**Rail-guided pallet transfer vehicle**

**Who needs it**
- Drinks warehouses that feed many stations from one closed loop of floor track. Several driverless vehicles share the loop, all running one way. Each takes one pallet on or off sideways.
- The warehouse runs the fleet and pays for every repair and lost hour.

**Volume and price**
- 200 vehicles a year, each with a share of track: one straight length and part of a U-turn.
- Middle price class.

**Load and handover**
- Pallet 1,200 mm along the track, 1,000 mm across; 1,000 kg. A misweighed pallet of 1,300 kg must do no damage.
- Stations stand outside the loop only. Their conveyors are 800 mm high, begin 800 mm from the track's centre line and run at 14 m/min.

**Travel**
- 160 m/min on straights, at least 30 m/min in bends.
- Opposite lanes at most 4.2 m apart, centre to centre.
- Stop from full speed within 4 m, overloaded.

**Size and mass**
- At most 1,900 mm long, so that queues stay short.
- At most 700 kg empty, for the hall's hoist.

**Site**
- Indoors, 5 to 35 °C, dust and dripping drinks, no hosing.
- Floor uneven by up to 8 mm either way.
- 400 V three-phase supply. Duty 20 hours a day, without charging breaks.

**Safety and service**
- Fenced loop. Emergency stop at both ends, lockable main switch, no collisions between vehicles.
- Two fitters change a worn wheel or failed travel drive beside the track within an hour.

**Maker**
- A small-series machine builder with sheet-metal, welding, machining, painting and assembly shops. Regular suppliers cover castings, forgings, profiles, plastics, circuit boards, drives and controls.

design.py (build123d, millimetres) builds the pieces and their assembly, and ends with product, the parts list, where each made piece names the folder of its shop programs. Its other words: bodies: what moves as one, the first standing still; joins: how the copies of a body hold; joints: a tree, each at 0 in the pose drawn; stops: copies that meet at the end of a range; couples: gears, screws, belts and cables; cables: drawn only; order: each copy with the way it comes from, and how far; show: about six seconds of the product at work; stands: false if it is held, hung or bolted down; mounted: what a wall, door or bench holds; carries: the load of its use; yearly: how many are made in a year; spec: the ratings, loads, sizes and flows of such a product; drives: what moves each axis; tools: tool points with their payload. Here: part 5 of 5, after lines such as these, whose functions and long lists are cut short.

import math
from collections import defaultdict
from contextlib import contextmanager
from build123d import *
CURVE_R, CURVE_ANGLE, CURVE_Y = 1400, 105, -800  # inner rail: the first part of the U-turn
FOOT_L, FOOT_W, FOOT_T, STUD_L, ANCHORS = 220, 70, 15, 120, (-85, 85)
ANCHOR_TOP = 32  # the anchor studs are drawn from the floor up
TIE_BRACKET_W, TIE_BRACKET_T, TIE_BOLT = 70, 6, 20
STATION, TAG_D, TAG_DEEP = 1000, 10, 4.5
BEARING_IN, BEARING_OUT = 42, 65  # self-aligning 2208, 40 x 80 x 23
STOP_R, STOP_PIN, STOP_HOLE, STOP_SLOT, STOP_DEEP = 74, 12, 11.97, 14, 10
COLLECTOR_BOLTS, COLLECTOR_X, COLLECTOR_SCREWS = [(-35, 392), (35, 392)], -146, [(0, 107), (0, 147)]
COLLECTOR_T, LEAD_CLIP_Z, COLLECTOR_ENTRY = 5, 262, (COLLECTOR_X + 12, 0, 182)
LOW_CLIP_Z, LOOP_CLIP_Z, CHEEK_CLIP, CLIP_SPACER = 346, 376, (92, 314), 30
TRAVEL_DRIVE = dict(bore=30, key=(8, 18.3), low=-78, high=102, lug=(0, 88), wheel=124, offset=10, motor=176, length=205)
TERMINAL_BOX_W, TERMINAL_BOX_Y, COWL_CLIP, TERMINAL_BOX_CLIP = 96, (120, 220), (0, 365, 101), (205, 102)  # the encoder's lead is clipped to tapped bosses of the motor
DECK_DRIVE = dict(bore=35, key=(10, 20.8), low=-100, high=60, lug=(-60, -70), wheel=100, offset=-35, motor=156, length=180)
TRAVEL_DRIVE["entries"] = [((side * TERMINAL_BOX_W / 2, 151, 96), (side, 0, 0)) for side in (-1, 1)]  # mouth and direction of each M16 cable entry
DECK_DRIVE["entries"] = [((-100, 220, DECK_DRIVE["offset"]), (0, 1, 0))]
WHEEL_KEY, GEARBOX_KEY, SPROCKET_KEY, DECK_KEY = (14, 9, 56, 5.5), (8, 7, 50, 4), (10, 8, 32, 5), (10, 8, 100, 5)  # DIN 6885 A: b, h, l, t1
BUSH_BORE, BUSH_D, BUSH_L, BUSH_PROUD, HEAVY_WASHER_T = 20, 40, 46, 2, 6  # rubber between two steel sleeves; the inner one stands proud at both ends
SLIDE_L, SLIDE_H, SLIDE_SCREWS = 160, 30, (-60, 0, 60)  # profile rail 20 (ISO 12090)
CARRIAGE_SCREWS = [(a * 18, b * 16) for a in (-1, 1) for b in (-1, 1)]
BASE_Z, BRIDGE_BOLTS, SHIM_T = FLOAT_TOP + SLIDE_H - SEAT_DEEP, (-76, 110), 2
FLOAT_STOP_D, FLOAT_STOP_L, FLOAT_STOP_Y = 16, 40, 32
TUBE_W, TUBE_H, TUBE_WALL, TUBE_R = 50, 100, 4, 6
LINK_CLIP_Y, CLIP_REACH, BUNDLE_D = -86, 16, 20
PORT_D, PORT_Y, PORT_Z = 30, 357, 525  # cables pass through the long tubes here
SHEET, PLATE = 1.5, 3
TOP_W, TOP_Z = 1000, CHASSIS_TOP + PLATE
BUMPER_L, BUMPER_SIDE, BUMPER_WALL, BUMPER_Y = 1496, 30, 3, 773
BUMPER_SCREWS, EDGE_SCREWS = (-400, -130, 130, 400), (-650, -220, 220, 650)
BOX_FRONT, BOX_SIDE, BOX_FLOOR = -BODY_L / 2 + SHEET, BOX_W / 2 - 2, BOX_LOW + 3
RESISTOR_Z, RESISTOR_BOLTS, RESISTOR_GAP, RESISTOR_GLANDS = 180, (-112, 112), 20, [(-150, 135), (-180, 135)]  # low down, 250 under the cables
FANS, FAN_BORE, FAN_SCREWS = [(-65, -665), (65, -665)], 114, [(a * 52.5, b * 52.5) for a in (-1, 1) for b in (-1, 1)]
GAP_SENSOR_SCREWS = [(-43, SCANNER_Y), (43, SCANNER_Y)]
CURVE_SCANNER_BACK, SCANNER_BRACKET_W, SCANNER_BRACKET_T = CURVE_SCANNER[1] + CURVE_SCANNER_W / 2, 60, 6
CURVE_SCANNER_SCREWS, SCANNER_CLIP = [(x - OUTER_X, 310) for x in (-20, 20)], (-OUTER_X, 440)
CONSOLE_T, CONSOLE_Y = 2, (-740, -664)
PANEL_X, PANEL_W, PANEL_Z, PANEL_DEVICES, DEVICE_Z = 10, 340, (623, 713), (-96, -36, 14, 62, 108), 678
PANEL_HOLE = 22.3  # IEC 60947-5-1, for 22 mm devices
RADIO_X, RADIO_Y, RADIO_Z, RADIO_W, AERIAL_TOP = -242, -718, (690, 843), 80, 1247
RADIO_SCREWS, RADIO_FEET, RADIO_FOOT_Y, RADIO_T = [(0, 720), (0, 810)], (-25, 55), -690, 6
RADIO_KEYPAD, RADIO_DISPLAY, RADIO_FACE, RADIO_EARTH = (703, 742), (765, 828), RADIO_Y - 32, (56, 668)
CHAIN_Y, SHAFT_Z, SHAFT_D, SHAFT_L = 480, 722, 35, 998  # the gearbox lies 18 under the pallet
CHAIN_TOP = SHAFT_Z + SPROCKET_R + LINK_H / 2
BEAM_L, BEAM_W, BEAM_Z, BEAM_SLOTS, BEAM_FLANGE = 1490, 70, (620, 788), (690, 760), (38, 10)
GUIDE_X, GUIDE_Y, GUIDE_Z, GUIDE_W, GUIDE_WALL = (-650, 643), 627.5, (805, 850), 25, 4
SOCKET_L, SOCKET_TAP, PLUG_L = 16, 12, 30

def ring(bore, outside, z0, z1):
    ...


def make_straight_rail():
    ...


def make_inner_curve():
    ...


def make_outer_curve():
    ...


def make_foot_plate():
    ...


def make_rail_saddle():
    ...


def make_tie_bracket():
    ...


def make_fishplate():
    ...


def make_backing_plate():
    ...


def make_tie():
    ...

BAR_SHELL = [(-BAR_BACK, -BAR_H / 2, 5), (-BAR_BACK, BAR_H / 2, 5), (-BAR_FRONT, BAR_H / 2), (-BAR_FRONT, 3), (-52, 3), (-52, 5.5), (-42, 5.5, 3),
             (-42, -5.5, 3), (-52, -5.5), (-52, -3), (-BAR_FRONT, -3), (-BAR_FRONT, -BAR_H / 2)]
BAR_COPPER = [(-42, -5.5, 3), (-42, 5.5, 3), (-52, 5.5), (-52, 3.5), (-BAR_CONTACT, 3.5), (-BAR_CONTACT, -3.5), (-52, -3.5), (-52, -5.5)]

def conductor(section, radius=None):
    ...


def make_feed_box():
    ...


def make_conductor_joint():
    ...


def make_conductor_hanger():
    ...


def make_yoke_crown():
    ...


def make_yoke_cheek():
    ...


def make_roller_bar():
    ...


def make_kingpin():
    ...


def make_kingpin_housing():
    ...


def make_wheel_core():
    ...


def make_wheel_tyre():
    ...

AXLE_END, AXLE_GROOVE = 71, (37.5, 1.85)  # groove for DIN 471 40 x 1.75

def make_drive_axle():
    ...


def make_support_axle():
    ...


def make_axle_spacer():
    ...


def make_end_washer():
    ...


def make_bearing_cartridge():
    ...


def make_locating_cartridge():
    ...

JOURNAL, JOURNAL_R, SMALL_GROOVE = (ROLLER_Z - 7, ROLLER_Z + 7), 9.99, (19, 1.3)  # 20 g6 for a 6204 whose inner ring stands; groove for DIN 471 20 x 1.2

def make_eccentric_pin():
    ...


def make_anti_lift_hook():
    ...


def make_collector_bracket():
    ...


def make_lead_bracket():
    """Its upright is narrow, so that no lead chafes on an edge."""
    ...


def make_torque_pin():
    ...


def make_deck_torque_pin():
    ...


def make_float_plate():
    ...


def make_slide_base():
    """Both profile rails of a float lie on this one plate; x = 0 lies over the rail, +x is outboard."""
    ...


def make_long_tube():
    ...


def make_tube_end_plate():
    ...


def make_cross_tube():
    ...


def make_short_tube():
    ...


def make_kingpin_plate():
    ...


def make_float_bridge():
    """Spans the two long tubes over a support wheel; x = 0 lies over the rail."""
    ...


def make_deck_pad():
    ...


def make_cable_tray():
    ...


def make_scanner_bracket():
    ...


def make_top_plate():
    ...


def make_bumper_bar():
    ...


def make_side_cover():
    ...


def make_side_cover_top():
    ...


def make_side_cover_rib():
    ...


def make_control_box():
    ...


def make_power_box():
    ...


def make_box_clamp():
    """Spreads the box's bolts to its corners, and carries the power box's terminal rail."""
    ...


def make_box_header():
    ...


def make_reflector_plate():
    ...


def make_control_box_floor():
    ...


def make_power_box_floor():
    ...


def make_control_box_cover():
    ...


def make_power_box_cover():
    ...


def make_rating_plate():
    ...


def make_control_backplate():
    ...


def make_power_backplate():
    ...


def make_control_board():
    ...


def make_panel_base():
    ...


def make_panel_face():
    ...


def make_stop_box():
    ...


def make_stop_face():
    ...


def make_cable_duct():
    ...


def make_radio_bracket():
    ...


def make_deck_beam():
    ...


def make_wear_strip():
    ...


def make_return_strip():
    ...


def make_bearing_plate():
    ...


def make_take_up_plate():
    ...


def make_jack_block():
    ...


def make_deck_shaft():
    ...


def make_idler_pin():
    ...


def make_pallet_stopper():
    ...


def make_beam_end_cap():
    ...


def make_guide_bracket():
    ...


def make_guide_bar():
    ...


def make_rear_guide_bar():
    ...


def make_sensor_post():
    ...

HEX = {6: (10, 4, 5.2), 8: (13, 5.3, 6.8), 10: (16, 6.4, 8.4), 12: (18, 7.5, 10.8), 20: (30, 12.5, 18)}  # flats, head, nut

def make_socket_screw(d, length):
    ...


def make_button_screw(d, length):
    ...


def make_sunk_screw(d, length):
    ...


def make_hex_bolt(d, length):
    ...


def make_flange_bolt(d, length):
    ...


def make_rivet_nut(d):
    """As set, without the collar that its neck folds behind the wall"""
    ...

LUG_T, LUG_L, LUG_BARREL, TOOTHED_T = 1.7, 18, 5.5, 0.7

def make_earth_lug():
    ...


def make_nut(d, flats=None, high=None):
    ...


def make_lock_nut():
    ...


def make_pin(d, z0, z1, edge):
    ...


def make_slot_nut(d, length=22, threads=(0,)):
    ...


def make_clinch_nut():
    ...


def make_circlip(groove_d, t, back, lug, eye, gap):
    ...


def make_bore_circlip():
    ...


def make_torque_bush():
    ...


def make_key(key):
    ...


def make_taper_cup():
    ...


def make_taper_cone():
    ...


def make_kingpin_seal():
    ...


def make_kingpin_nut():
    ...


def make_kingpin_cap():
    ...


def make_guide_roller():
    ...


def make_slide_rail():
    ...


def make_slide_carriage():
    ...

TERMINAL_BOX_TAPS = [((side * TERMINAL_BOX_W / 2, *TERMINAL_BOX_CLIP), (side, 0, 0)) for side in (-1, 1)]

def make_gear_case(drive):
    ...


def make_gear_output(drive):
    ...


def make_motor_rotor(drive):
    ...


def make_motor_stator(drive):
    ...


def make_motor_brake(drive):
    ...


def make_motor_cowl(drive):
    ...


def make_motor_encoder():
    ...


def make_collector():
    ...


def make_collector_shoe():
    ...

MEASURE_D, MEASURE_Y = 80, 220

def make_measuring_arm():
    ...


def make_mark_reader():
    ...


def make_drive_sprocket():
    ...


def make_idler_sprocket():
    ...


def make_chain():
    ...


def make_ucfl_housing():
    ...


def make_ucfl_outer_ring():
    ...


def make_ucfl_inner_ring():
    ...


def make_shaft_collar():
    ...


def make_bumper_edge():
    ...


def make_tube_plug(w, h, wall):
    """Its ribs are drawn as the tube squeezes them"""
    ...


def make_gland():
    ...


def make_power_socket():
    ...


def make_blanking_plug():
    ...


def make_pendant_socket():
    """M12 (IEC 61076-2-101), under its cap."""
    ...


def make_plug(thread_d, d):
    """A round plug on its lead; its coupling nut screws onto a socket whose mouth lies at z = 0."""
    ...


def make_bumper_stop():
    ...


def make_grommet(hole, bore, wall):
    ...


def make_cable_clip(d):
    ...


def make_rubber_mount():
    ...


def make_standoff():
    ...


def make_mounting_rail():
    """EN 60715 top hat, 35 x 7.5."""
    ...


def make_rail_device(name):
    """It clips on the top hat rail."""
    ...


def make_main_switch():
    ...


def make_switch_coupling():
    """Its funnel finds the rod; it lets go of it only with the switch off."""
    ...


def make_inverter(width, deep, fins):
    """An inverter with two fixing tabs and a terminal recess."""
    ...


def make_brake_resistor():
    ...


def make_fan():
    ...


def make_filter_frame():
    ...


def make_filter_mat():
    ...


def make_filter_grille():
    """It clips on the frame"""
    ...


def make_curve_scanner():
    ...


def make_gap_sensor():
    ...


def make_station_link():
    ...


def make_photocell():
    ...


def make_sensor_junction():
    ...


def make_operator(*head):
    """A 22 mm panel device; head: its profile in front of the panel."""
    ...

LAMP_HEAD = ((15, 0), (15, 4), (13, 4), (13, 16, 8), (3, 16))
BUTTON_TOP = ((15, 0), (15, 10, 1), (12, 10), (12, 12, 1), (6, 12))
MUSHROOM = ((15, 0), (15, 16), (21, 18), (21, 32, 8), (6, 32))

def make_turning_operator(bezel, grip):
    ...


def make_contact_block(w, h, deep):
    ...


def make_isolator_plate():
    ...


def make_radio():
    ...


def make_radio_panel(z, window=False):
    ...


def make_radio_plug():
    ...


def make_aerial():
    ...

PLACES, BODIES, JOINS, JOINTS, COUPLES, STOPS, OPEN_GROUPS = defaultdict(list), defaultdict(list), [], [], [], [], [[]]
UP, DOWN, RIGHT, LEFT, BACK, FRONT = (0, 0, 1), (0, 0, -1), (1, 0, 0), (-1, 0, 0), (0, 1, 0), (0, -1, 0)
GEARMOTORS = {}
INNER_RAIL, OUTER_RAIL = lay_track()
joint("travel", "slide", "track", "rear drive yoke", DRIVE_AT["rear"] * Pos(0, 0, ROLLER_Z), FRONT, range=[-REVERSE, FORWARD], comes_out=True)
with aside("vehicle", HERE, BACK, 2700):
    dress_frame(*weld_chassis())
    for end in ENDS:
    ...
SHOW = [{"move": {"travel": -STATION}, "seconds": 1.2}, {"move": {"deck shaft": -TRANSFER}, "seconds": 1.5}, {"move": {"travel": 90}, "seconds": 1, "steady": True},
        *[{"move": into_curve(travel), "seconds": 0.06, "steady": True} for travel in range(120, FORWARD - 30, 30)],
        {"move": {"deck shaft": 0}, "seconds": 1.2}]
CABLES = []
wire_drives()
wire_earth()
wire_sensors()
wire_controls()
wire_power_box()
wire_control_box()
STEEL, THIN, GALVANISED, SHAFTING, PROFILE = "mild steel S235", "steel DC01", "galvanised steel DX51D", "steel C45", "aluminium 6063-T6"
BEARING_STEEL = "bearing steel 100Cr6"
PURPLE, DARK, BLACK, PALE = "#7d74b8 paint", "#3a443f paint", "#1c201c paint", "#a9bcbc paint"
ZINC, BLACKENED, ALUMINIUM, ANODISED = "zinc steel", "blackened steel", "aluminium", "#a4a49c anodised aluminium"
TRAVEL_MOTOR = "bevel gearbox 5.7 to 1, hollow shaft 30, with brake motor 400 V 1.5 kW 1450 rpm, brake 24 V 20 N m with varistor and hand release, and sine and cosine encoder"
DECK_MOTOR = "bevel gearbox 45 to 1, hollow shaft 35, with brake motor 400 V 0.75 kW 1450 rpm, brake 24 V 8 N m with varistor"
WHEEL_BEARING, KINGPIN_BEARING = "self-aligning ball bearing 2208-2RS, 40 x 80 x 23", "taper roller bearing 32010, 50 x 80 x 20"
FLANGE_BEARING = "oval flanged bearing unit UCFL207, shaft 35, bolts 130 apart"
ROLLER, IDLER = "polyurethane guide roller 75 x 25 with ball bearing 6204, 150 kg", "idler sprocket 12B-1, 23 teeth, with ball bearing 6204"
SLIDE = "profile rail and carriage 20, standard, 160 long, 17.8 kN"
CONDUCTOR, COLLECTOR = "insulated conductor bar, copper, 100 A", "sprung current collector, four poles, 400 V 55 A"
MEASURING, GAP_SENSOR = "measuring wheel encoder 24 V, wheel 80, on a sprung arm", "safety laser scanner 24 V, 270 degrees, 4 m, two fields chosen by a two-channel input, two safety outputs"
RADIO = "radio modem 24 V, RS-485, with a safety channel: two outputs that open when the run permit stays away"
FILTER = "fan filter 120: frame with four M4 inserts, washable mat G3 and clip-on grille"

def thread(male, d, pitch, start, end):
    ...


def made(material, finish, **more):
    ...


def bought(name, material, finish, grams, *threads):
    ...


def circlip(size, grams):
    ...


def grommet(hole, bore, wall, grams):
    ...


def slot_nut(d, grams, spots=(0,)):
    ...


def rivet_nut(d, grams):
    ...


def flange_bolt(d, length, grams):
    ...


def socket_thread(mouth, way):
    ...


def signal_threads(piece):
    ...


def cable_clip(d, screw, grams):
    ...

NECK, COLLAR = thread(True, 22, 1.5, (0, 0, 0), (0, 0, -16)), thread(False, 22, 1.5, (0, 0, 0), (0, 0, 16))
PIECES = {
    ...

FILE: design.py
    "Pallet stopper": made(STEEL, DARK),
    "Beam end cap": made("stainless steel 304", "stainless steel"),
    "Guide bracket": made(STEEL, DARK),
    "Guide bar": made(STEEL, DARK),
    "Rear guide bar": made(STEEL, DARK),
    "Sensor post": made(STEEL, DARK),
    "Lead bracket": made(STEEL, ZINC),
    "Scanner bracket": made(STEEL, DARK),
    "Conductor sheath": bought(CONDUCTOR, "PVC", "#d4b020 plastic", 270),
    "Conductor": bought(CONDUCTOR, "copper", "copper", 1150),
    "Curved conductor sheath": bought(CONDUCTOR + ", formed", "PVC", "#d4b020 plastic", 230),
    "Curved conductor": bought(CONDUCTOR + ", formed", "copper", "copper", 980),
    "Conductor hanger": bought("hanger clip for four conductor bars, pitch 20", "PA6", "black plastic", 18),
    "Conductor joint": bought("clip-on connector with cover for four conductor bars, 100 A", "PA6 and copper", "black plastic", 90),
    "Position tag": bought("RFID tag 10 x 4.5, flush in metal", "PA6", "black plastic", 0.6),
    "Feed box": bought("mains feed box for the conductor bars, 400 V, with three fuses gG 25 A and a gland M25", "PC", "grey plastic", 350),
    "Floor anchor": bought("bonded anchor stud M12 x 110", "steel", ZINC, 19, thread(True, 12, 1.75, (0, 0, ANCHOR_TOP), (0, 0, 0))),
    "Collector": bought(COLLECTOR, "PA6", "#d88a20 plastic", 520, *[thread(False, 6, 1, (COLLECTOR_X, *p), (COLLECTOR_X + 12, *p)) for p in COLLECTOR_SCREWS], socket_thread(COLLECTOR_ENTRY, UP)),
    "Collector shoe": bought(COLLECTOR, "copper graphite", "copper", 25),
    "Levelling stud": bought("countersunk socket screw M20 x 120, threaded to the head, class 8.8", "steel", ZINC, 300, thread(True, 20, 2.5, (0, 0, -13), (0, 0, -STUD_L))),
    "Stop pin": bought("hardened dowel pin 12 m6 x 60, steel, ISO 8734", "hardened steel", "ground steel", 53),
    "Wheel bearing outer ring": bought(WHEEL_BEARING, BEARING_STEEL, "steel", 340),
    "Wheel bearing inner ring": bought(WHEEL_BEARING, BEARING_STEEL, "steel", 160),
    "Kingpin bearing cup": bought(KINGPIN_BEARING, BEARING_STEEL, "ground steel", 120),
    "Kingpin bearing cone": bought(KINGPIN_BEARING, BEARING_STEEL, "ground steel", 250),
    "Kingpin seal": bought("shaft seal DIN 3760 A 60 x 80 x 8", "rubber NBR", "black rubber", 22),
    "Kingpin nut": bought("self-locking bearing nut GUK M50 x 1.5", "steel", ZINC, 170, thread(False, 50, 1.5, (0, 0, 0), (0, 0, 14))),
    "Kingpin cap": bought("push-on protective cap 100", "rubber EPDM", "black rubber", 40),
    "Guide roller": bought(ROLLER, "polyurethane on steel", "#b5762a plastic", 260),
    "Guide roller inner ring": bought(ROLLER, BEARING_STEEL, "steel", 36),
    "Slide rail": bought(SLIDE, "bearing steel", "ground steel", 355),
    "Slide carriage": bought(SLIDE, "bearing steel", "ground steel", 300, *[thread(False, 5, 0.8, (*p, SLIDE_H), (*p, SLIDE_H - 6)) for p in CARRIAGE_SCREWS]),
    "Travel gear case": bought(TRAVEL_MOTOR, "cast iron", PALE, 9500),
    "Travel gear output": bought(TRAVEL_MOTOR, "steel", "steel", 3000),
    "Travel motor stator": bought(TRAVEL_MOTOR, "aluminium and steel", PALE, 11500, *[socket_thread(*entry) for entry in TRAVEL_DRIVE["entries"]],
                                  *[thread(False, 6, 1, mouth, Vector(mouth) - Vector(way) * 8) for mouth, way in TERMINAL_BOX_TAPS]),
    "Travel motor rotor": bought(TRAVEL_MOTOR, "steel", "steel", 6000),
    "Travel motor brake": bought(TRAVEL_MOTOR, "steel", ZINC, 3000),
    "Travel motor cowl": bought(TRAVEL_MOTOR, "steel", PALE, 700, thread(False, 6, 1, COWL_CLIP, Vector(COWL_CLIP) - Vector(UP) * 6)),
    "Travel motor encoder": bought(TRAVEL_MOTOR, "aluminium", "black paint", 300, *signal_threads("Travel motor encoder")),
    "Deck gear case": bought(DECK_MOTOR, "cast iron", PALE, 9000),
    "Deck gear output": bought(DECK_MOTOR, "steel", "steel", 2800),
    "Deck motor stator": bought(DECK_MOTOR, "aluminium and steel", PALE, 7500, socket_thread(*DECK_DRIVE["entries"][0])),
    "Deck motor rotor": bought(DECK_MOTOR, "steel", "steel", 4200),
    "Deck motor brake": bought(DECK_MOTOR, "steel", ZINC, 2500),
    "Deck motor cowl": bought(DECK_MOTOR, "steel", PALE, 600),
    "Torque bush": bought("bonded bush 20 x 40 x 46 / 50, 5 kN, with inner and outer steel sleeve", "steel and rubber", ZINC, 190),
    "Measuring arm": bought(MEASURING, "aluminium", "#3070b0 paint", 650, *signal_threads("Measuring arm")),
    "Measuring wheel": bought(MEASURING, "aluminium with polyurethane tread", "#b5762a plastic", 150),
    "Mark reader": bought("RFID read head 24 V, RS-485 and switching output, 40 x 40 x 40, on its foot", "PBT", "#3070b0 plastic", 160, *signal_threads("Mark reader")),
    "Chain": bought("roller chain 12B-1, straight side plates, 160 pitches", "steel", "#5a5238 paint", 3900),
    "Drive sprocket": bought("sprocket 12B-1, 23 teeth, hub both sides, bore 35, keyway 10", SHAFTING, "steel", 1700, thread(False, 8, 1.25, (-31, 0, 13), (-SHAFT_D / 2, 0, 13))),
    "Idler sprocket": bought(IDLER, SHAFTING, "steel", 1250),
    "Idler inner ring": bought(IDLER, BEARING_STEEL, "steel", 36),
    "Flange bearing": bought(FLANGE_BEARING, "cast iron", DARK, 770),
    "Flange bearing outer ring": bought(FLANGE_BEARING, BEARING_STEEL, "steel", 264),
    "Flange bearing inner ring": bought(FLANGE_BEARING, BEARING_STEEL, "steel", 216),
    "Shaft collar": bought("shaft collar DIN 705 A 35 x 56 x 16", "steel", BLACKENED, 180, thread(False, 8, 1.25, (-27, 0, 8), (-SHAFT_D / 2, 0, 8))),
    "Bumper edge": bought("safety edge 30 x 60 x 1496, overtravel 36, 24 V, 8.2 kohm, on its rail", "rubber EPDM", "black rubber", 1700, *[thread(False, 5, 0.8, (x, 0, 0), (x, -7, 0)) for x in EDGE_SCREWS]),
    "Bumper plug": bought("ribbed plug for tube 30 x 30 x 3", "LDPE", "black plastic", 5),
    "Guide plug": bought("ribbed plug for tube 45 x 25 x 4", "LDPE", "black plastic", 6),
    "Guide spacer": bought("spacer sleeve 8.4 x 20 x 17", "steel", ZINC, 34),
    "Panel spacer": bought("spacer sleeve 5.3 x 12 x 20", "steel", ZINC, 14),
    "Cable gland": bought("cable gland M16 x 1.5, 5 to 10", "PA6", "grey plastic", 7, thread(True, 16, 1.5, (0, 0, 0), (0, 0, -8))),
    "Gland nut": bought("lock nut M16 x 1.5", "PA6", "grey plastic", 1.2, thread(False, 16, 1.5, (0, 0, 0), (0, 0, 5))),
    "Plate grommet": grommet(40, 32, PLATE, 6),
    "Tube grommet": grommet(PORT_D, 25, TUBE_WALL, 3),
    "Bumper grommet": grommet(10, 6, BUMPER_WALL, 0.5),
    "Duct grommet": grommet(16, 12, SHEET, 1),
    "Console grommet": grommet(16, 12, CONSOLE_T, 1),
    "Cable clip 4": cable_clip(4, 5, 4),
    "Cable clip 6": cable_clip(6, 6, 5),
    "Cable clip 10": cable_clip(10, 6, 7),
    "Cable clip 20": cable_clip(BUNDLE_D, 6, 11),
    "Clip spacer": bought("spacer sleeve 6.4 x 14 x 30", "steel", ZINC, 29),
    "Bumper stop": bought("hexagon spacer 17 x 22, stud M6 x 10", "steel", ZINC, 45, thread(True, 6, 1, (0, 0, 0), (0, 0, -10))),
    "Shim": bought("laminated shim 8.4 x 24 x 2, peeled to suit", "stainless steel", "stainless steel", 6),
    "Power socket": bought("keyed panel socket M17, five poles and earth, 630 V 20 A, thread M16 x 1.5", "brass, nickel plated", "nickel", 20,
                           thread(True, 16, 1.5, (0, 0, 0), (0, 0, -8)), thread(True, 17, 1, (0, 0, SOCKET_L), (0, 0, 6))),
    "Power plug": bought("keyed cable plug M17, five poles and earth, 630 V 20 A", "brass, nickel plated", "nickel", 45, thread(False, 17, 1, (0, 0, -8), (0, 0, 0))),
    "Signal plug": bought("keyed cable plug M12, eight poles, 30 V 2 A", "TPU and brass", "black plastic", 10, thread(False, 12, 1, (0, 0, -8), (0, 0, 0))),
    "Blanking plug": bought("blanking plug M16 x 1.5", "brass, nickel plated", "nickel", 18, thread(True, 16, 1.5, (0, 0, 0), (0, 0, -8))),
    "Pendant socket": bought("keyed panel socket M12, eight poles, with cap, thread M16 x 1.5", "PA6 and brass", "black plastic", 14, thread(True, 16, 1.5, (0, 0, 0), (0, 0, -8))),
    "Float stop": bought("spacer sleeve 8.4 x 16 x 40", "steel", ZINC, 46),
    "Resistor spacer": bought("spacer sleeve 6.4 x 14 x 20", "steel", ZINC, 19),
    "Rubber mount": bought("rubber buffer mount 20 x 20 M6, two tapped holes", "rubber NR on steel", "black rubber", 17, thread(False, 6, 1, (0, 0, 0), (0, 0, 8)), thread(False, 6, 1, (0, 0, 20), (0, 0, 12))),
    "Standoff M3x10": bought("hexagon standoff M3 x 10, male and female", "brass", "brass", 2, thread(True, 3, 0.5, (0, 0, 0), (0, 0, -6)), thread(False, 3, 0.5, (0, 0, 10), (0, 0, 3))),
    "Mounting rail": bought("top hat rail EN 60715 35 x 7.5 x 300", "steel", ZINC, 103),
    "Mains filter": bought("three-phase mains filter 480 V 16 A, rail clip", "steel", ZINC, 800),
    "Circuit breaker": bought("circuit breaker, three poles, 400 V C16, rail clip", "PA6", "white plastic", 350),
    "Contactor": bought("contactor 400 V 18 A, coil 24 V, mirror contact, rail clip", "PA6", "grey plastic", 480),
    "Power supply": bought("power supply 400 V to 24 V 10 A, rail clip", "aluminium", ALUMINIUM, 900),
    "Mains terminals": bought("shrouded terminal block, two bridged sets of three poles and earth, 6 mm2, 800 V 41 A, rail clip", "PA6", "#e07818 plastic", 150),
    "Earth terminals": bought("earth terminal block, six poles of 4 mm2, bonded to the rail by its clip", "PA6", "#7ab020 plastic", 110),
    "Terminal block": bought("plug-in terminal block for 24 V and the bus, ten poles of 2.5 mm2, coded, rail clip", "PA6", "grey plastic", 130),
    "Safety terminals": bought("plug-in terminal block for the 24 V stop circuit, sixteen poles of 2.5 mm2, coded, rail clip", "PA6", "yellow plastic", 190),
    "Fuse terminal": bought("fuse terminal 4 mm2 with a fuse 5 x 20, T 2 A, rail clip", "PA6", "black plastic", 18),
    "Partition": bought("partition plate, rail clip", "PA6", "#e07818 plastic", 12),
    "End stop": bought("end stop, rail clip", "PA6", "grey plastic", 10),
    "Safety relay": bought("configurable safety relay 24 V with input module, fourteen two-channel inputs, four two-channel safety outputs, monitored reset, contactor feedback, rail clip", "PA6", "yellow plastic", 460),
    "Speed relay": bought("safety speed relay 24 V for two sine and cosine encoders, two limits, two-channel outputs, rail clip", "PA6", "yellow plastic", 200),
    "Edge monitor": bought("monitor for two safety edges of 8.2 kohm, 24 V, two opening outputs, plug-in terminals, rail clip", "PA6", "yellow plastic", 180),
    "Brake relay": bought("relay 24 V 8 A on its socket, rail clip", "PA6", "#3070b0 plastic", 60),
    "Travel inverter": bought("inverter 400 V 1.5 kW 4.8 A, 9.6 A peak, encoder input, brake chopper, 24 V back-up input for control and encoder", "PC-ABS V0", "#303438 plastic", 1700),
    "Deck inverter": bought("inverter 400 V 0.75 kW 2.6 A, 5.2 A peak", "PC-ABS V0", "#303438 plastic", 1100),
    "Brake resistor": bought("brake resistor 100 ohm 400 W in an aluminium case, with thermostat", "aluminium", ALUMINIUM, 700),
    "Fan": bought("fan 120 x 25, 24 V 3 W", "PBT", "black plastic", 140),
    "Filter frame": bought(FILTER, "ABS", "black plastic", 45, *[thread(False, 4, 0.7, (*p, 0), (*p, 8)) for p in FAN_SCREWS]),
    "Filter mat": bought(FILTER, "polyester felt", "#e8e8e0 plastic", 3),
    "Filter grille": bought(FILTER, "ABS", "black plastic", 25),
    "Curve scanner": bought("safety laser scanner 24 V, 270 degrees, 2 m, two fields chosen by a two-channel input, two safety outputs", "aluminium", "black paint", 670,
                            *[thread(False, 5, 0.8, (x, CURVE_SCANNER_BACK, z), (x, CURVE_SCANNER_BACK - 12, z)) for x, z in CURVE_SCANNER_SCREWS], *signal_threads("Curve scanner")),
    "Gap sensor": bought(GAP_SENSOR, "aluminium", "black paint", 600, *[thread(False, 5, 0.8, (*p, BOX_FLOOR + PLATE), (*p, BOX_FLOOR + PLATE + 10)) for p in GAP_SENSOR_SCREWS], *signal_threads("Gap sensor")),
    "Gap sensor lens": bought(GAP_SENSOR, "acrylic", "#ff4060 plastic", 2),
    "Station link": bought("optical data link 24 V, RS-485 and one enable signal each way", "ABS", "#3070b0 plastic", 110, *signal_threads("Station link")),
    "Photocell": bought("through-beam photocell 24 V", "PBT", "#303438 plastic", 25, *[thread(False, 4, 0.7, (x, 0, 0), (x, 0, 9)) for x in (-13, 13)]),
    "Sensor junction": bought("sensor junction box, four M8 ports, 24 V", "PBT", "black plastic", 30),
    "Green lamp": bought("signal lamp head 22 mm, LED 24 V, green", "PC", "#30e080 plastic", 14, NECK),
    "Amber lamp": bought("signal lamp head 22 mm, LED 24 V, amber", "PC", "#d08a20 plastic", 14, NECK),
    "Black button": bought("push button head 22 mm, black", "PA6", "black plastic", 14, NECK),
    "Reset button": bought("push button head 22 mm, blue", "PA6", "#3a5a8a plastic", 14, NECK),
    "Key switch": bought("key selector head 22 mm", "zinc", "chrome", 50, NECK),
    "Stop button": bought("emergency stop head 22 mm, twist release", "PA6", "#e8381a plastic", 45, NECK),
    "Stop legend": bought("emergency stop legend disc 75", "PVC", "#f0b020 plastic", 6),
    "Contact block": bought("contact and lamp block with fixing collar for 22 mm heads, 24 V, screw terminals", "PA6", "black plastic", 35, COLLAR),
    "Main switch plate": bought("main switch front plate 96 x 104", "PA6", "black plastic", 22),
    "Main switch handle": bought("main switch handle, lockable, 22 mm fixing", "PA6", "#c03020 plastic", 55, NECK),
    "Main switch coupling": bought("door coupling with interlock, for a rod 6 x 6", "PA6", "black plastic", 40, COLLAR),
    "Main switch": bought("main switch, three poles, 400 V 32 A, base mounted, shrouded terminals, with rod 6 x 6", "PA6", "grey plastic", 250),
    "Radio modem": bought(RADIO, "aluminium", "#34444c paint", 405, thread(False, 6, 1, (0, RADIO_Y - 16, RADIO_Z[1]), (0, RADIO_Y - 16, RADIO_Z[1] - 10)),
                          *[thread(False, 4, 0.7, (x, RADIO_Y, z), (x, RADIO_Y - 9, z)) for x, z in RADIO_SCREWS]),
    "Radio keypad": bought(RADIO, "PC", "#7fb0d0 plastic", 6),
    "Radio display": bought(RADIO, "PC", "#7fb0d0 plastic", 8),
    "Radio plug": bought("D-sub plug, 25 poles, with hood and lock screws", "ABS", "#b8a080 plastic", 35),
    "Aerial": bought("whip aerial 400 long, M6 stud", "stainless steel", "black paint", 70, thread(True, 6, 1, (0, 0, 0), (0, 0, -8))),
    "Key 14x9x56": bought("parallel key DIN 6885 A 14 x 9 x 56", SHAFTING, "steel", 52),
    "Key 8x7x50": bought("parallel key DIN 6885 A 8 x 7 x 50", SHAFTING, "steel", 21),
    "Key 10x8x32": bought("parallel key DIN 6885 A 10 x 8 x 32", SHAFTING, "steel", 19),
    "Key 10x8x100": bought("parallel key DIN 6885 A 10 x 8 x 100", SHAFTING, "steel", 61),
    "Circlip 20": circlip("20 x 1.2, groove 19 x 1.3", 1.4),
    "Circlip 40": circlip("40 x 1.75, groove 37.5 x 1.85", 6),

    "Bore circlip 80": bought("bore circlip DIN 472 80 x 2.5, groove 83.5 x 2.65", "spring steel", BLACKENED, 22),
    "Slot nut M5": slot_nut(5, 9),
    "Slot nut M6": slot_nut(6, 13),
    "Slot nut M8": slot_nut(8, 12),
    "Twin slot nut": slot_nut(8, 32, (-TIE_BOLT, TIE_BOLT)),
    "Rivet nut M4": rivet_nut(4, 1.2),
    "Rivet nut M5": rivet_nut(5, 1.5),
    "Rivet nut M6": rivet_nut(6, 3.6),
    "Rivet nut M8": rivet_nut(8, 5.2),
    "Earth lug": bought("bare ring terminal 6 mm2, M6", "copper, tinned", "tin", 2.1),
    "Earth stud": {"bought": "STUD M6x12"},
    "Toothed washer M6": bought("toothed lock washer DIN 6798 A 6.4", "stainless steel", "stainless steel", 0.3),
    "Nut M6": {"bought": "ISO4032 M6"},
    "Clinch nut M6": {"bought": "CLINCH M6"},
    "Nut M8": {"bought": "ISO4032 M8"},
    "Nut M12": {"bought": "ISO4032 M12"},
    "Nut M20": bought("hexagon nut M20, class 8", "steel", ZINC, 64, thread(False, 20, 2.5, (0, 0, 0), (0, 0, HEX[20][2]))),
    "Lock nut M12": {"bought": "ISO7040 M12"},
    "Washer M12": {"bought": "ISO7089 M12"},
    "Heavy washer M12": bought("heavy washer DIN 7349 13 x 30 x 6", "steel", ZINC, 27),
    "Set screw M8x10": {"bought": "ISO4026 M8x10"},
    "Set screw M8x12": {"bought": "ISO4026 M8x12"},
    "Jack screw M8x80": {"bought": "ISO4017 M8x80"},
    "Bolt M8x16": {"bought": "ISO4017 M8x16"},
    "Bolt M10x20": {"bought": "ISO4017 M10x20"},
    "Bolt M12x30": {"bought": "ISO4017 M12x30"},
    "Bolt M12x35": {"bought": "ISO4017 M12x35"},
    "Cap screw M5x16": {"bought": "ISO4762 M5x16"},
    "Cap screw M5x20": {"bought": "ISO4762 M5x20"},
    "Flange bolt M8x20": flange_bolt(8, 20, 17),
    "Flange bolt M8x25": flange_bolt(8, 25, 19),
    "Flange bolt M8x35": flange_bolt(8, 35, 23),
    "Flange bolt M8x40": flange_bolt(8, 40, 25),
    "Flange bolt M10x30": flange_bolt(10, 30, 35),
    "Screw M3x6": {"bought": "ISO7380 M3x6"},
    "Screw M4x8": {"bought": "ISO7380 M4x8"},
    "Screw M4x12": {"bought": "ISO7380 M4x12"},
    "Screw M4x35": {"bought": "ISO7380 M4x35"},
    "Screw M5x6": {"bought": "ISO7380 M5x6"},
    "Screw M5x10": {"bought": "ISO7380 M5x10"},
    "Screw M5x12": {"bought": "ISO7380 M5x12"},
    "Screw M5x16": {"bought": "ISO7380 M5x16"},
    "Screw M5x35": {"bought": "ISO7380 M5x35"},
    "Screw M6x8": {"bought": "ISO7380 M6x8"},
    "Screw M6x10": {"bought": "ISO7380 M6x10"},
    "Screw M6x12": {"bought": "ISO7380 M6x12"},
    "Screw M6x16": {"bought": "ISO7380 M6x16"},
    "Screw M6x20": {"bought": "ISO7380 M6x20"},
    "Screw M6x25": {"bought": "ISO7380 M6x25"},
    "Screw M6x30": {"bought": "ISO7380 M6x30"},
    "Screw M6x45": {"bought": "ISO7380 M6x45"},
    "Screw M8x16": {"bought": "ISO4762 M8x16"},
    "Screw M8x20": {"bought": "ISO4762 M8x20"},
    "Screw M8x25": {"bought": "ISO4762 M8x25"},
    "Screw M8x30": {"bought": "ISO4762 M8x30"},
    "Screw M8x50": {"bought": "ISO4762 M8x50"},
    "Screw M12x30": {"bought": "ISO4762 M12x30"},
    "Screw M14x30": {"bought": "ISO4762 M14x30"},
    "Sunk screw M4x16": {"bought": "ISO10642 M4x16"},
    "Sunk screw M5x16": {"bought": "ISO10642 M5x16"},
}
for piece, entry in PIECES.items():
    if "bought" not in entry:
        entry["folder"] = piece.lower().replace(" ", "_").replace("-", "_")


def copies(piece, part):
    return [place * part for place in PLACES[piece]]


if __name__ == "__main__":
    assembly = Compound(children=[
        *copies("Straight rail", make_straight_rail()),  # Straight rail
        *copies("Inner curve", make_inner_curve()),  # Inner curve
        *copies("Outer curve", make_outer_curve()),  # Outer curve
        *copies("Foot plate", make_foot_plate()),  # Foot plate
        *copies("Rail saddle", make_rail_saddle()),  # Rail saddle
        *copies("Tie bracket", make_tie_bracket()),  # Tie bracket
        *copies("Fishplate", make_fishplate()),  # Fishplate
        *copies("Backing plate", make_backing_plate()),  # Backing plate
        *copies("Tie", make_tie()),  # Tie
        *copies("Yoke crown", make_yoke_crown()),  # Yoke crown
        *copies("Yoke cheek", make_yoke_cheek()),  # Yoke cheek
        *copies("Roller bar", make_roller_bar()),  # Roller bar
        *copies("Kingpin", make_kingpin()),  # Kingpin
        *copies("Kingpin housing", make_kingpin_housing()),  # Kingpin housing
        *copies("Wheel core", make_wheel_core()),  # Wheel core
        *copies("Wheel tyre", make_wheel_tyre()),  # Wheel tyre
        *copies("Drive axle", make_drive_axle()),  # Drive axle
        *copies("Support axle", make_support_axle()),  # Support axle
        *copies("Axle spacer", make_axle_spacer()),  # Axle spacer
        *copies("End washer", make_end_washer()),  # End washer
        *copies("Bearing cartridge", make_bearing_cartridge()),  # Bearing cartridge
        *copies("Locating cartridge", make_locating_cartridge()),  # Locating cartridge
        *copies("Eccentric pin", make_eccentric_pin()),  # Eccentric pin
        *copies("Anti-lift hook", make_anti_lift_hook()),  # Anti-lift hook
        *copies("Collector bracket", make_collector_bracket()),  # Collector bracket
        *copies("Torque pin", make_torque_pin()),  # Torque pin
        *copies("Deck torque pin", make_deck_torque_pin()),  # Deck torque pin
        *copies("Float plate", make_float_plate()),  # Float plate
        *copies("Slide base", make_slide_base()),  # Slide base
        *copies("Long tube", make_long_tube()),  # Long tube
        *copies("Tube end plate", make_tube_end_plate()),  # Tube end plate
        *copies("Cross tube", make_cross_tube()),  # Cross tube
        *copies("Short tube", make_short_tube()),  # Short tube
        *copies("Kingpin plate", make_kingpin_plate()),  # Kingpin plate
        *copies("Float bridge", make_float_bridge()),  # Float bridge
        *copies("Deck pad", make_deck_pad()),  # Deck pad
        *copies("Cable tray", make_cable_tray()),  # Cable tray
        *copies("Top plate", make_top_plate()),  # Top plate
        *copies("Bumper bar", make_bumper_bar()),  # Bumper bar
        *copies("Side cover", make_side_cover()),  # Side cover
        *copies("Side cover top", make_side_cover_top()),  # Side cover top
        *copies("Side cover rib", make_side_cover_rib()),  # Side cover rib
        *copies("Control box", make_control_box()),  # Control box
        *copies("Power box", make_power_box()),  # Power box
        *copies("Control box floor", make_control_box_floor()),  # Control box floor
        *copies("Power box floor", make_power_box_floor()),  # Power box floor
        *copies("Control box cover", make_control_box_cover()),  # Control box cover
        *copies("Power box cover", make_power_box_cover()),  # Power box cover
        *copies("Box clamp", make_box_clamp()),  # Box clamp
        *copies("Box header", make_box_header()),  # Box header
        *copies("Reflector plate", make_reflector_plate()),  # Reflector plate
        *copies("Rating plate", make_rating_plate()),  # Rating plate
        *copies("Control backplate", make_control_backplate()),  # Control backplate
        *copies("Power backplate", make_power_backplate()),  # Power backplate
        *copies("Control board", make_control_board()),  # Control board
        *copies("Panel base", make_panel_base()),  # Panel base
        *copies("Panel face", make_panel_face()),  # Panel face
        *copies("Stop box", make_stop_box()),  # Stop box
        *copies("Stop face", make_stop_face()),  # Stop face
        *copies("Cable duct", make_cable_duct()),  # Cable duct
        *copies("Radio bracket", make_radio_bracket()),  # Radio bracket
        *copies("Deck beam", make_deck_beam()),  # Deck beam
        *copies("Wear strip", make_wear_strip()),  # Wear strip
        *copies("Return strip", make_return_strip()),  # Return strip
        *copies("Bearing plate", make_bearing_plate()),  # Bearing plate
        *copies("Take-up plate", make_take_up_plate()),  # Take-up plate
        *copies("Jack block", make_jack_block()),  # Jack block
        *copies("Deck shaft", make_deck_shaft()),  # Deck shaft
        *copies("Idler pin", make_idler_pin()),  # Idler pin
        *copies("Pallet stopper", make_pallet_stopper()),  # Pallet stopper
        *copies("Beam end cap", make_beam_end_cap()),  # Beam end cap
        *copies("Guide bracket", make_guide_bracket()),  # Guide bracket
        *copies("Guide bar", make_guide_bar()),  # Guide bar
        *copies("Rear guide bar", make_rear_guide_bar()),  # Rear guide bar
        *copies("Sensor post", make_sensor_post()),  # Sensor post
        *copies("Lead bracket", make_lead_bracket()),  # Lead bracket
        *copies("Scanner bracket", make_scanner_bracket()),  # Scanner bracket
        *copies("Conductor sheath", conductor(BAR_SHELL)),  # Conductor sheath
        *copies("Conductor", conductor(BAR_COPPER)),  # Conductor
        *copies("Curved conductor sheath", conductor(BAR_SHELL, CURVE_R)),  # Curved conductor sheath
        *copies("Curved conductor", conductor(BAR_COPPER, CURVE_R)),  # Curved conductor
        *copies("Conductor hanger", make_conductor_hanger()),  # Conductor hanger
        *copies("Conductor joint", make_conductor_joint()),  # Conductor joint
        *copies("Position tag", make_pin(TAG_D - 0.1, 0, TAG_DEEP - 0.1, 0.3)),  # Position tag
        *copies("Feed box", make_feed_box()),  # Feed box
        *copies("Floor anchor", make_pin(12, 0, ANCHOR_TOP, 0.5)),  # Floor anchor
        *copies("Collector", make_collector()),  # Collector
        *copies("Collector shoe", make_collector_shoe()),  # Collector shoe
        *copies("Levelling stud", make_sunk_screw(20, STUD_L)),  # Levelling stud
        *copies("Stop pin", make_pin(STOP_PIN, 0, 60, 1.2)),  # Stop pin
        *copies("Wheel bearing outer ring", ring(52.1, 80, 0, BEARING_OUT - BEARING_IN)),  # Wheel bearing outer ring
        *copies("Wheel bearing inner ring", ring(40, 52, 0, BEARING_OUT - BEARING_IN)),  # Wheel bearing inner ring
        *copies("Kingpin bearing cup", make_taper_cup()),  # Kingpin bearing cup
        *copies("Kingpin bearing cone", make_taper_cone()),  # Kingpin bearing cone
        *copies("Kingpin seal", make_kingpin_seal()),  # Kingpin seal
        *copies("Kingpin nut", make_kingpin_nut()),  # Kingpin nut
        *copies("Kingpin cap", make_kingpin_cap()),  # Kingpin cap
        *copies("Guide roller", make_guide_roller()),  # Guide roller
        *copies("Guide roller inner ring", ring(20, 28.6, -7, 7)),  # Guide roller inner ring
        *copies("Slide rail", make_slide_rail()),  # Slide rail
        *copies("Slide carriage", make_slide_carriage()),  # Slide carriage
        *copies("Travel gear case", make_gear_case(TRAVEL_DRIVE)),  # Travel gear case
        *copies("Travel gear output", make_gear_output(TRAVEL_DRIVE)),  # Travel gear output
        *copies("Travel motor stator", make_motor_stator(TRAVEL_DRIVE)),  # Travel motor stator
        *copies("Travel motor rotor", make_motor_rotor(TRAVEL_DRIVE)),  # Travel motor rotor
        *copies("Travel motor brake", make_motor_brake(TRAVEL_DRIVE)),  # Travel motor brake
        *copies("Travel motor cowl", make_motor_cowl(TRAVEL_DRIVE)),  # Travel motor cowl
        *copies("Travel motor encoder", make_motor_encoder()),  # Travel motor encoder
        *copies("Deck gear case", make_gear_case(DECK_DRIVE)),  # Deck gear case
        *copies("Deck gear output", make_gear_output(DECK_DRIVE)),  # Deck gear output
        *copies("Deck motor stator", make_motor_stator(DECK_DRIVE)),  # Deck motor stator
        *copies("Deck motor rotor", make_motor_rotor(DECK_DRIVE)),  # Deck motor rotor
        *copies("Deck motor brake", make_motor_brake(DECK_DRIVE)),  # Deck motor brake
        *copies("Deck motor cowl", make_motor_cowl(DECK_DRIVE)),  # Deck motor cowl
        *copies("Torque bush", make_torque_bush()),  # Torque bush
        *copies("Heavy washer M12", ring(13, 30, 0, HEAVY_WASHER_T)),  # Heavy washer M12
        *copies("Measuring arm", make_measuring_arm()),  # Measuring arm
        *copies("Measuring wheel", ring(10.05, MEASURE_D, -10, 10)),  # Measuring wheel
        *copies("Mark reader", make_mark_reader()),  # Mark reader
        *copies("Chain", make_chain()),  # Chain
        *copies("Drive sprocket", make_drive_sprocket()),  # Drive sprocket
        *copies("Idler sprocket", make_idler_sprocket()),  # Idler sprocket
        *copies("Idler inner ring", ring(20, 28.6, -7, 7)),  # Idler inner ring
        *copies("Flange bearing", make_ucfl_housing()),  # Flange bearing
        *copies("Flange bearing outer ring", make_ucfl_outer_ring()),  # Flange bearing outer ring
        *copies("Flange bearing inner ring", make_ucfl_inner_ring()),  # Flange bearing inner ring
        *copies("Shaft collar", make_shaft_collar()),  # Shaft collar
        *copies("Bumper edge", make_bumper_edge()),  # Bumper edge
        *copies("Bumper plug", make_tube_plug(BUMPER_SIDE, BUMPER_SIDE, BUMPER_WALL)),  # Bumper plug
        *copies("Guide plug", make_tube_plug(GUIDE_W, GUIDE_Z[1] - GUIDE_Z[0], GUIDE_WALL)),  # Guide plug
        *copies("Guide spacer", ring(8.4, 20, 0, GUIDE_Z[0] - BEAM_Z[1])),  # Guide spacer
        *copies("Panel spacer", ring(5.3, 12, 0, PANEL_Z[0] - TOP_Z)),  # Panel spacer
        *copies("Cable gland", make_gland()),  # Cable gland
        *copies("Gland nut", make_nut(16, 20, 5)),  # Gland nut
        *copies("Plate grommet", make_grommet(40, 32, PLATE)),  # Plate grommet
        *copies("Tube grommet", make_grommet(PORT_D, 25, TUBE_WALL)),  # Tube grommet
        *copies("Bumper grommet", make_grommet(10, 6, BUMPER_WALL)),  # Bumper grommet
        *copies("Duct grommet", make_grommet(16, 12, SHEET)),  # Duct grommet
        *copies("Console grommet", make_grommet(16, 12, CONSOLE_T)),  # Console grommet
        *copies("Cable clip 4", make_cable_clip(4)),  # Cable clip 4
        *copies("Cable clip 6", make_cable_clip(6)),  # Cable clip 6
        *copies("Cable clip 10", make_cable_clip(10)),  # Cable clip 10
        *copies("Cable clip 20", make_cable_clip(BUNDLE_D)),  # Cable clip 20
        *copies("Clip spacer", ring(6.4, 14, 0, CLIP_SPACER)),  # Clip spacer
        *copies("Bumper stop", make_bumper_stop()),  # Bumper stop
        *copies("Shim", ring(8.4, 24, 0, SHIM_T)),  # Shim
        *copies("Power socket", make_power_socket()),  # Power socket
        *copies("Power plug", make_plug(17, 22)),  # Power plug
        *copies("Signal plug", make_plug(12, 15)),  # Signal plug
        *copies("Blanking plug", make_blanking_plug()),  # Blanking plug
        *copies("Pendant socket", make_pendant_socket()),  # Pendant socket
        *copies("Float stop", ring(8.4, FLOAT_STOP_D, 0, FLOAT_STOP_L)),  # Float stop
        *copies("Resistor spacer", ring(6.4, 14, 0, RESISTOR_GAP)),  # Resistor spacer
        *copies("Rubber mount", make_rubber_mount()),  # Rubber mount
        *copies("Standoff M3x10", make_standoff()),  # Standoff M3x10
        *copies("Mounting rail", make_mounting_rail()),  # Mounting rail
        *copies("Mains filter", make_rail_device("Mains filter")),  # Mains filter
        *copies("Circuit breaker", make_rail_device("Circuit breaker")),  # Circuit breaker
        *copies("Contactor", make_rail_device("Contactor")),  # Contactor
        *copies("Power supply", make_rail_device("Power supply")),  # Power supply
        *copies("Mains terminals", make_rail_device("Mains terminals")),  # Mains terminals
        *copies("Earth terminals", make_rail_device("Earth terminals")),  # Earth terminals
        *copies("Terminal block", make_rail_device("Terminal block")),  # Terminal block
        *copies("Safety terminals", make_rail_device("Safety terminals")),  # Safety terminals
        *copies("Fuse terminal", make_rail_device("Fuse terminal")),  # Fuse terminal
        *copies("Partition", make_rail_device("Partition")),  # Partition
        *copies("End stop", make_rail_device("End stop")),  # End stop
        *copies("Safety relay", make_rail_device("Safety relay")),  # Safety relay
        *copies("Speed relay", make_rail_device("Speed relay")),  # Speed relay
        *copies("Edge monitor", make_rail_device("Edge monitor")),  # Edge monitor
        *copies("Brake relay", make_rail_device("Brake relay")),  # Brake relay
        *copies("Travel inverter", make_inverter(108, 150, 8)),  # Travel inverter
        *copies("Deck inverter", make_inverter(68, 130, 5)),  # Deck inverter
        *copies("Brake resistor", make_brake_resistor()),  # Brake resistor
        *copies("Fan", make_fan()),  # Fan
        *copies("Filter frame", make_filter_frame()),  # Filter frame
        *copies("Filter mat", make_filter_mat()),  # Filter mat
        *copies("Filter grille", make_filter_grille()),  # Filter grille
        *copies("Curve scanner", make_curve_scanner()),  # Curve scanner
        *copies("Gap sensor", make_gap_sensor()),  # Gap sensor
        *copies("Gap sensor lens", make_pin(20, 0, 0.8, 0.3)),  # Gap sensor lens
        *copies("Station link", make_station_link()),  # Station link
        *copies("Photocell", make_photocell()),  # Photocell
        *copies("Sensor junction", make_sensor_junction()),  # Sensor junction
        *copies("Green lamp", make_operator(*LAMP_HEAD)),  # Green lamp
        *copies("Amber lamp", make_operator(*LAMP_HEAD)),  # Amber lamp
        *copies("Black button", make_operator(*BUTTON_TOP)),  # Black button
        *copies("Reset button", make_operator(*BUTTON_TOP)),  # Reset button
        *copies("Key switch", make_turning_operator(30, 3)),  # Key switch
        *copies("Stop button", make_operator(*MUSHROOM)),  # Stop button
        *copies("Stop legend", ring(PANEL_HOLE, 75, 0, 1)),  # Stop legend
        *copies("Contact block", make_contact_block(30, 40, 52)),  # Contact block
        *copies("Main switch plate", make_isolator_plate()),  # Main switch plate
        *copies("Main switch handle", make_turning_operator(64, 14)),  # Main switch handle
        *copies("Main switch coupling", make_switch_coupling()),  # Main switch coupling
        *copies("Main switch", make_main_switch()),  # Main switch
        *copies("Radio modem", make_radio()),  # Radio modem
        *copies("Radio keypad", make_radio_panel(RADIO_KEYPAD)),  # Radio keypad
        *copies("Radio display", make_radio_panel(RADIO_DISPLAY, True)),  # Radio display
        *copies("Radio plug", make_radio_plug()),  # Radio plug
        *copies("Aerial", make_aerial()),  # Aerial
        *copies("Key 14x9x56", make_key(WHEEL_KEY)),  # Key 14x9x56
        *copies("Key 8x7x50", make_key(GEARBOX_KEY)),  # Key 8x7x50
        *copies("Key 10x8x32", make_key(SPROCKET_KEY)),  # Key 10x8x32
        *copies("Key 10x8x100", make_key(DECK_KEY)),  # Key 10x8x100
        *copies("Circlip 20", make_circlip(SMALL_GROOVE[0], 1.2, 2.6, 4, 2, 3.6)),  # Circlip 20
        *copies("Circlip 40", make_circlip(AXLE_GROOVE[0], 1.75, 4.4, 6, 2.5, 5.6)),  # Circlip 40
        *copies("Bore circlip 80", make_bore_circlip()),  # Bore circlip 80
        *copies("Slot nut M5", make_slot_nut(5, 16)),  # Slot nut M5
        *copies("Slot nut M6", make_slot_nut(6)),  # Slot nut M6
        *copies("Slot nut M8", make_slot_nut(8)),  # Slot nut M8
        *copies("Twin slot nut", make_slot_nut(8, 60, (-TIE_BOLT, TIE_BOLT))),  # Twin slot nut
        *copies("Rivet nut M4", make_rivet_nut(4)),  # Rivet nut M4
        *copies("Rivet nut M5", make_rivet_nut(5)),  # Rivet nut M5
        *copies("Rivet nut M6", make_rivet_nut(6)),  # Rivet nut M6
        *copies("Rivet nut M8", make_rivet_nut(8)),  # Rivet nut M8
        *copies("Earth lug", make_earth_lug()),  # Earth lug
        *copies("Earth stud", make_pin(6, 0, 12, 0.1)),  # Earth stud
        *copies("Toothed washer M6", ring(6.4, 11, 0, TOOTHED_T)),  # Toothed washer M6
        *copies("Nut M6", make_nut(6)),  # Nut M6
        *copies("Clinch nut M6", make_clinch_nut()),  # Clinch nut M6
        *copies("Nut M8", make_nut(8)),  # Nut M8
        *copies("Nut M12", make_nut(12)),  # Nut M12
        *copies("Nut M20", make_nut(20)),  # Nut M20
        *copies("Lock nut M12", make_lock_nut()),  # Lock nut M12
        *copies("Washer M12", ring(13, 24, 0, 2.5)),  # Washer M12
        *copies("Set screw M8x10", make_pin(8, -10, 0, 0.6)),  # Set screw M8x10
        *copies("Set screw M8x12", make_pin(8, -12, 0, 0.6)),  # Set screw M8x12
        *copies("Jack screw M8x80", make_hex_bolt(8, 80)),  # Jack screw M8x80
        *copies("Bolt M8x16", make_hex_bolt(8, 16)),  # Bolt M8x16
        *copies("Bolt M10x20", make_hex_bolt(10, 20)),  # Bolt M10x20
        *copies("Bolt M12x30", make_hex_bolt(12, 30)),  # Bolt M12x30
        *copies("Bolt M12x35", make_hex_bolt(12, 35)),  # Bolt M12x35
        *copies("Cap screw M5x16", make_socket_screw(5, 16)),  # Cap screw M5x16
        *copies("Cap screw M5x20", make_socket_screw(5, 20)),  # Cap screw M5x20
        *copies("Flange bolt M8x20", make_flange_bolt(8, 20)),  # Flange bolt M8x20
        *copies("Flange bolt M8x25", make_flange_bolt(8, 25)),  # Flange bolt M8x25
        *copies("Flange bolt M8x35", make_flange_bolt(8, 35)),  # Flange bolt M8x35
        *copies("Flange bolt M8x40", make_flange_bolt(8, 40)),  # Flange bolt M8x40
        *copies("Flange bolt M10x30", make_flange_bolt(10, 30)),  # Flange bolt M10x30
        *copies("Screw M3x6", make_button_screw(3, 6)),  # Screw M3x6
        *copies("Screw M4x8", make_button_screw(4, 8)),  # Screw M4x8
        *copies("Screw M4x12", make_button_screw(4, 12)),  # Screw M4x12
        *copies("Screw M4x35", make_button_screw(4, 35)),  # Screw M4x35
        *copies("Screw M5x6", make_button_screw(5, 6)),  # Screw M5x6
        *copies("Screw M5x10", make_button_screw(5, 10)),  # Screw M5x10
        *copies("Screw M5x12", make_button_screw(5, 12)),  # Screw M5x12
        *copies("Screw M5x16", make_button_screw(5, 16)),  # Screw M5x16
        *copies("Screw M5x35", make_button_screw(5, 35)),  # Screw M5x35
        *copies("Screw M6x8", make_button_screw(6, 8)),  # Screw M6x8
        *copies("Screw M6x10", make_button_screw(6, 10)),  # Screw M6x10
        *copies("Screw M6x12", make_button_screw(6, 12)),  # Screw M6x12
        *copies("Screw M6x16", make_button_screw(6, 16)),  # Screw M6x16
        *copies("Screw M6x20", make_button_screw(6, 20)),  # Screw M6x20
        *copies("Screw M6x25", make_button_screw(6, 25)),  # Screw M6x25
        *copies("Screw M6x30", make_button_screw(6, 30)),  # Screw M6x30
        *copies("Screw M6x45", make_button_screw(6, 45)),  # Screw M6x45
        *copies("Screw M8x16", make_socket_screw(8, 16)),  # Screw M8x16
        *copies("Screw M8x20", make_socket_screw(8, 20)),  # Screw M8x20
        *copies("Screw M8x25", make_socket_screw(8, 25)),  # Screw M8x25
        *copies("Screw M8x30", make_socket_screw(8, 30)),  # Screw M8x30
        *copies("Screw M8x50", make_socket_screw(8, 50)),  # Screw M8x50
        *copies("Screw M12x30", make_socket_screw(12, 30)),  # Screw M12x30
        *copies("Screw M14x30", make_socket_screw(14, 30)),  # Screw M14x30
        *copies("Sunk screw M4x16", make_sunk_screw(4, 16)),  # Sunk screw M4x16
        *copies("Sunk screw M5x16", make_sunk_screw(5, 16)),  # Sunk screw M5x16
    ])

product = {
    "name": "Rail-guided pallet transfer vehicle",
    "yearly": 200,
    "pieces": PIECES,
    "bodies": dict(BODIES),
    "joins": JOINS,
    "joints": JOINTS,
    "stops": STOPS,
    "couples": COUPLES,
    "drives": [
        # 1.5 kW at 1450 rpm through 5.7 to 1: 254 rpm, or 160 m/min
        {"joint": "travel", "by": GEARMOTORS["rear drive wheel"], "rated": 520, "peak": 1040, "speed": 2660, "brake": True},
        {"joint": "front drive wheel", "by": GEARMOTORS["front drive wheel"], "rated": 52, "peak": 104, "speed": 1525, "brake": True},
        # 0.75 kW at 1450 rpm through 45 to 1: 32 rpm, or 14 m/min; 1,300 kg on the chains' rollers ask for 135 N m at a friction of 0.15
        {"joint": "deck shaft", "by": GEARMOTORS["deck shaft"], "rated": 200, "peak": 360, "speed": 193, "brake": True}],
    "tools": [{"on": "Chain-1", "at": [0, 0, round(CHAIN_TOP)], "payload_kg": 1000}],
    "cables": CABLES,
    "order": OPEN_GROUPS[0],
    "show": SHOW,
    "carries": [{"on": ["Wear strip-1", "Wear strip-2"], "newtons": 12750}],  # a pallet of 1,300 kg
    "spec": {"grams": 800000, "volts": 400, "watts": 3750, "ip": 20},
    "stands": False,
    "mounted": [name for name in BODIES["track"] if name.startswith(("Foot plate", "Floor anchor", "Feed box"))],
}
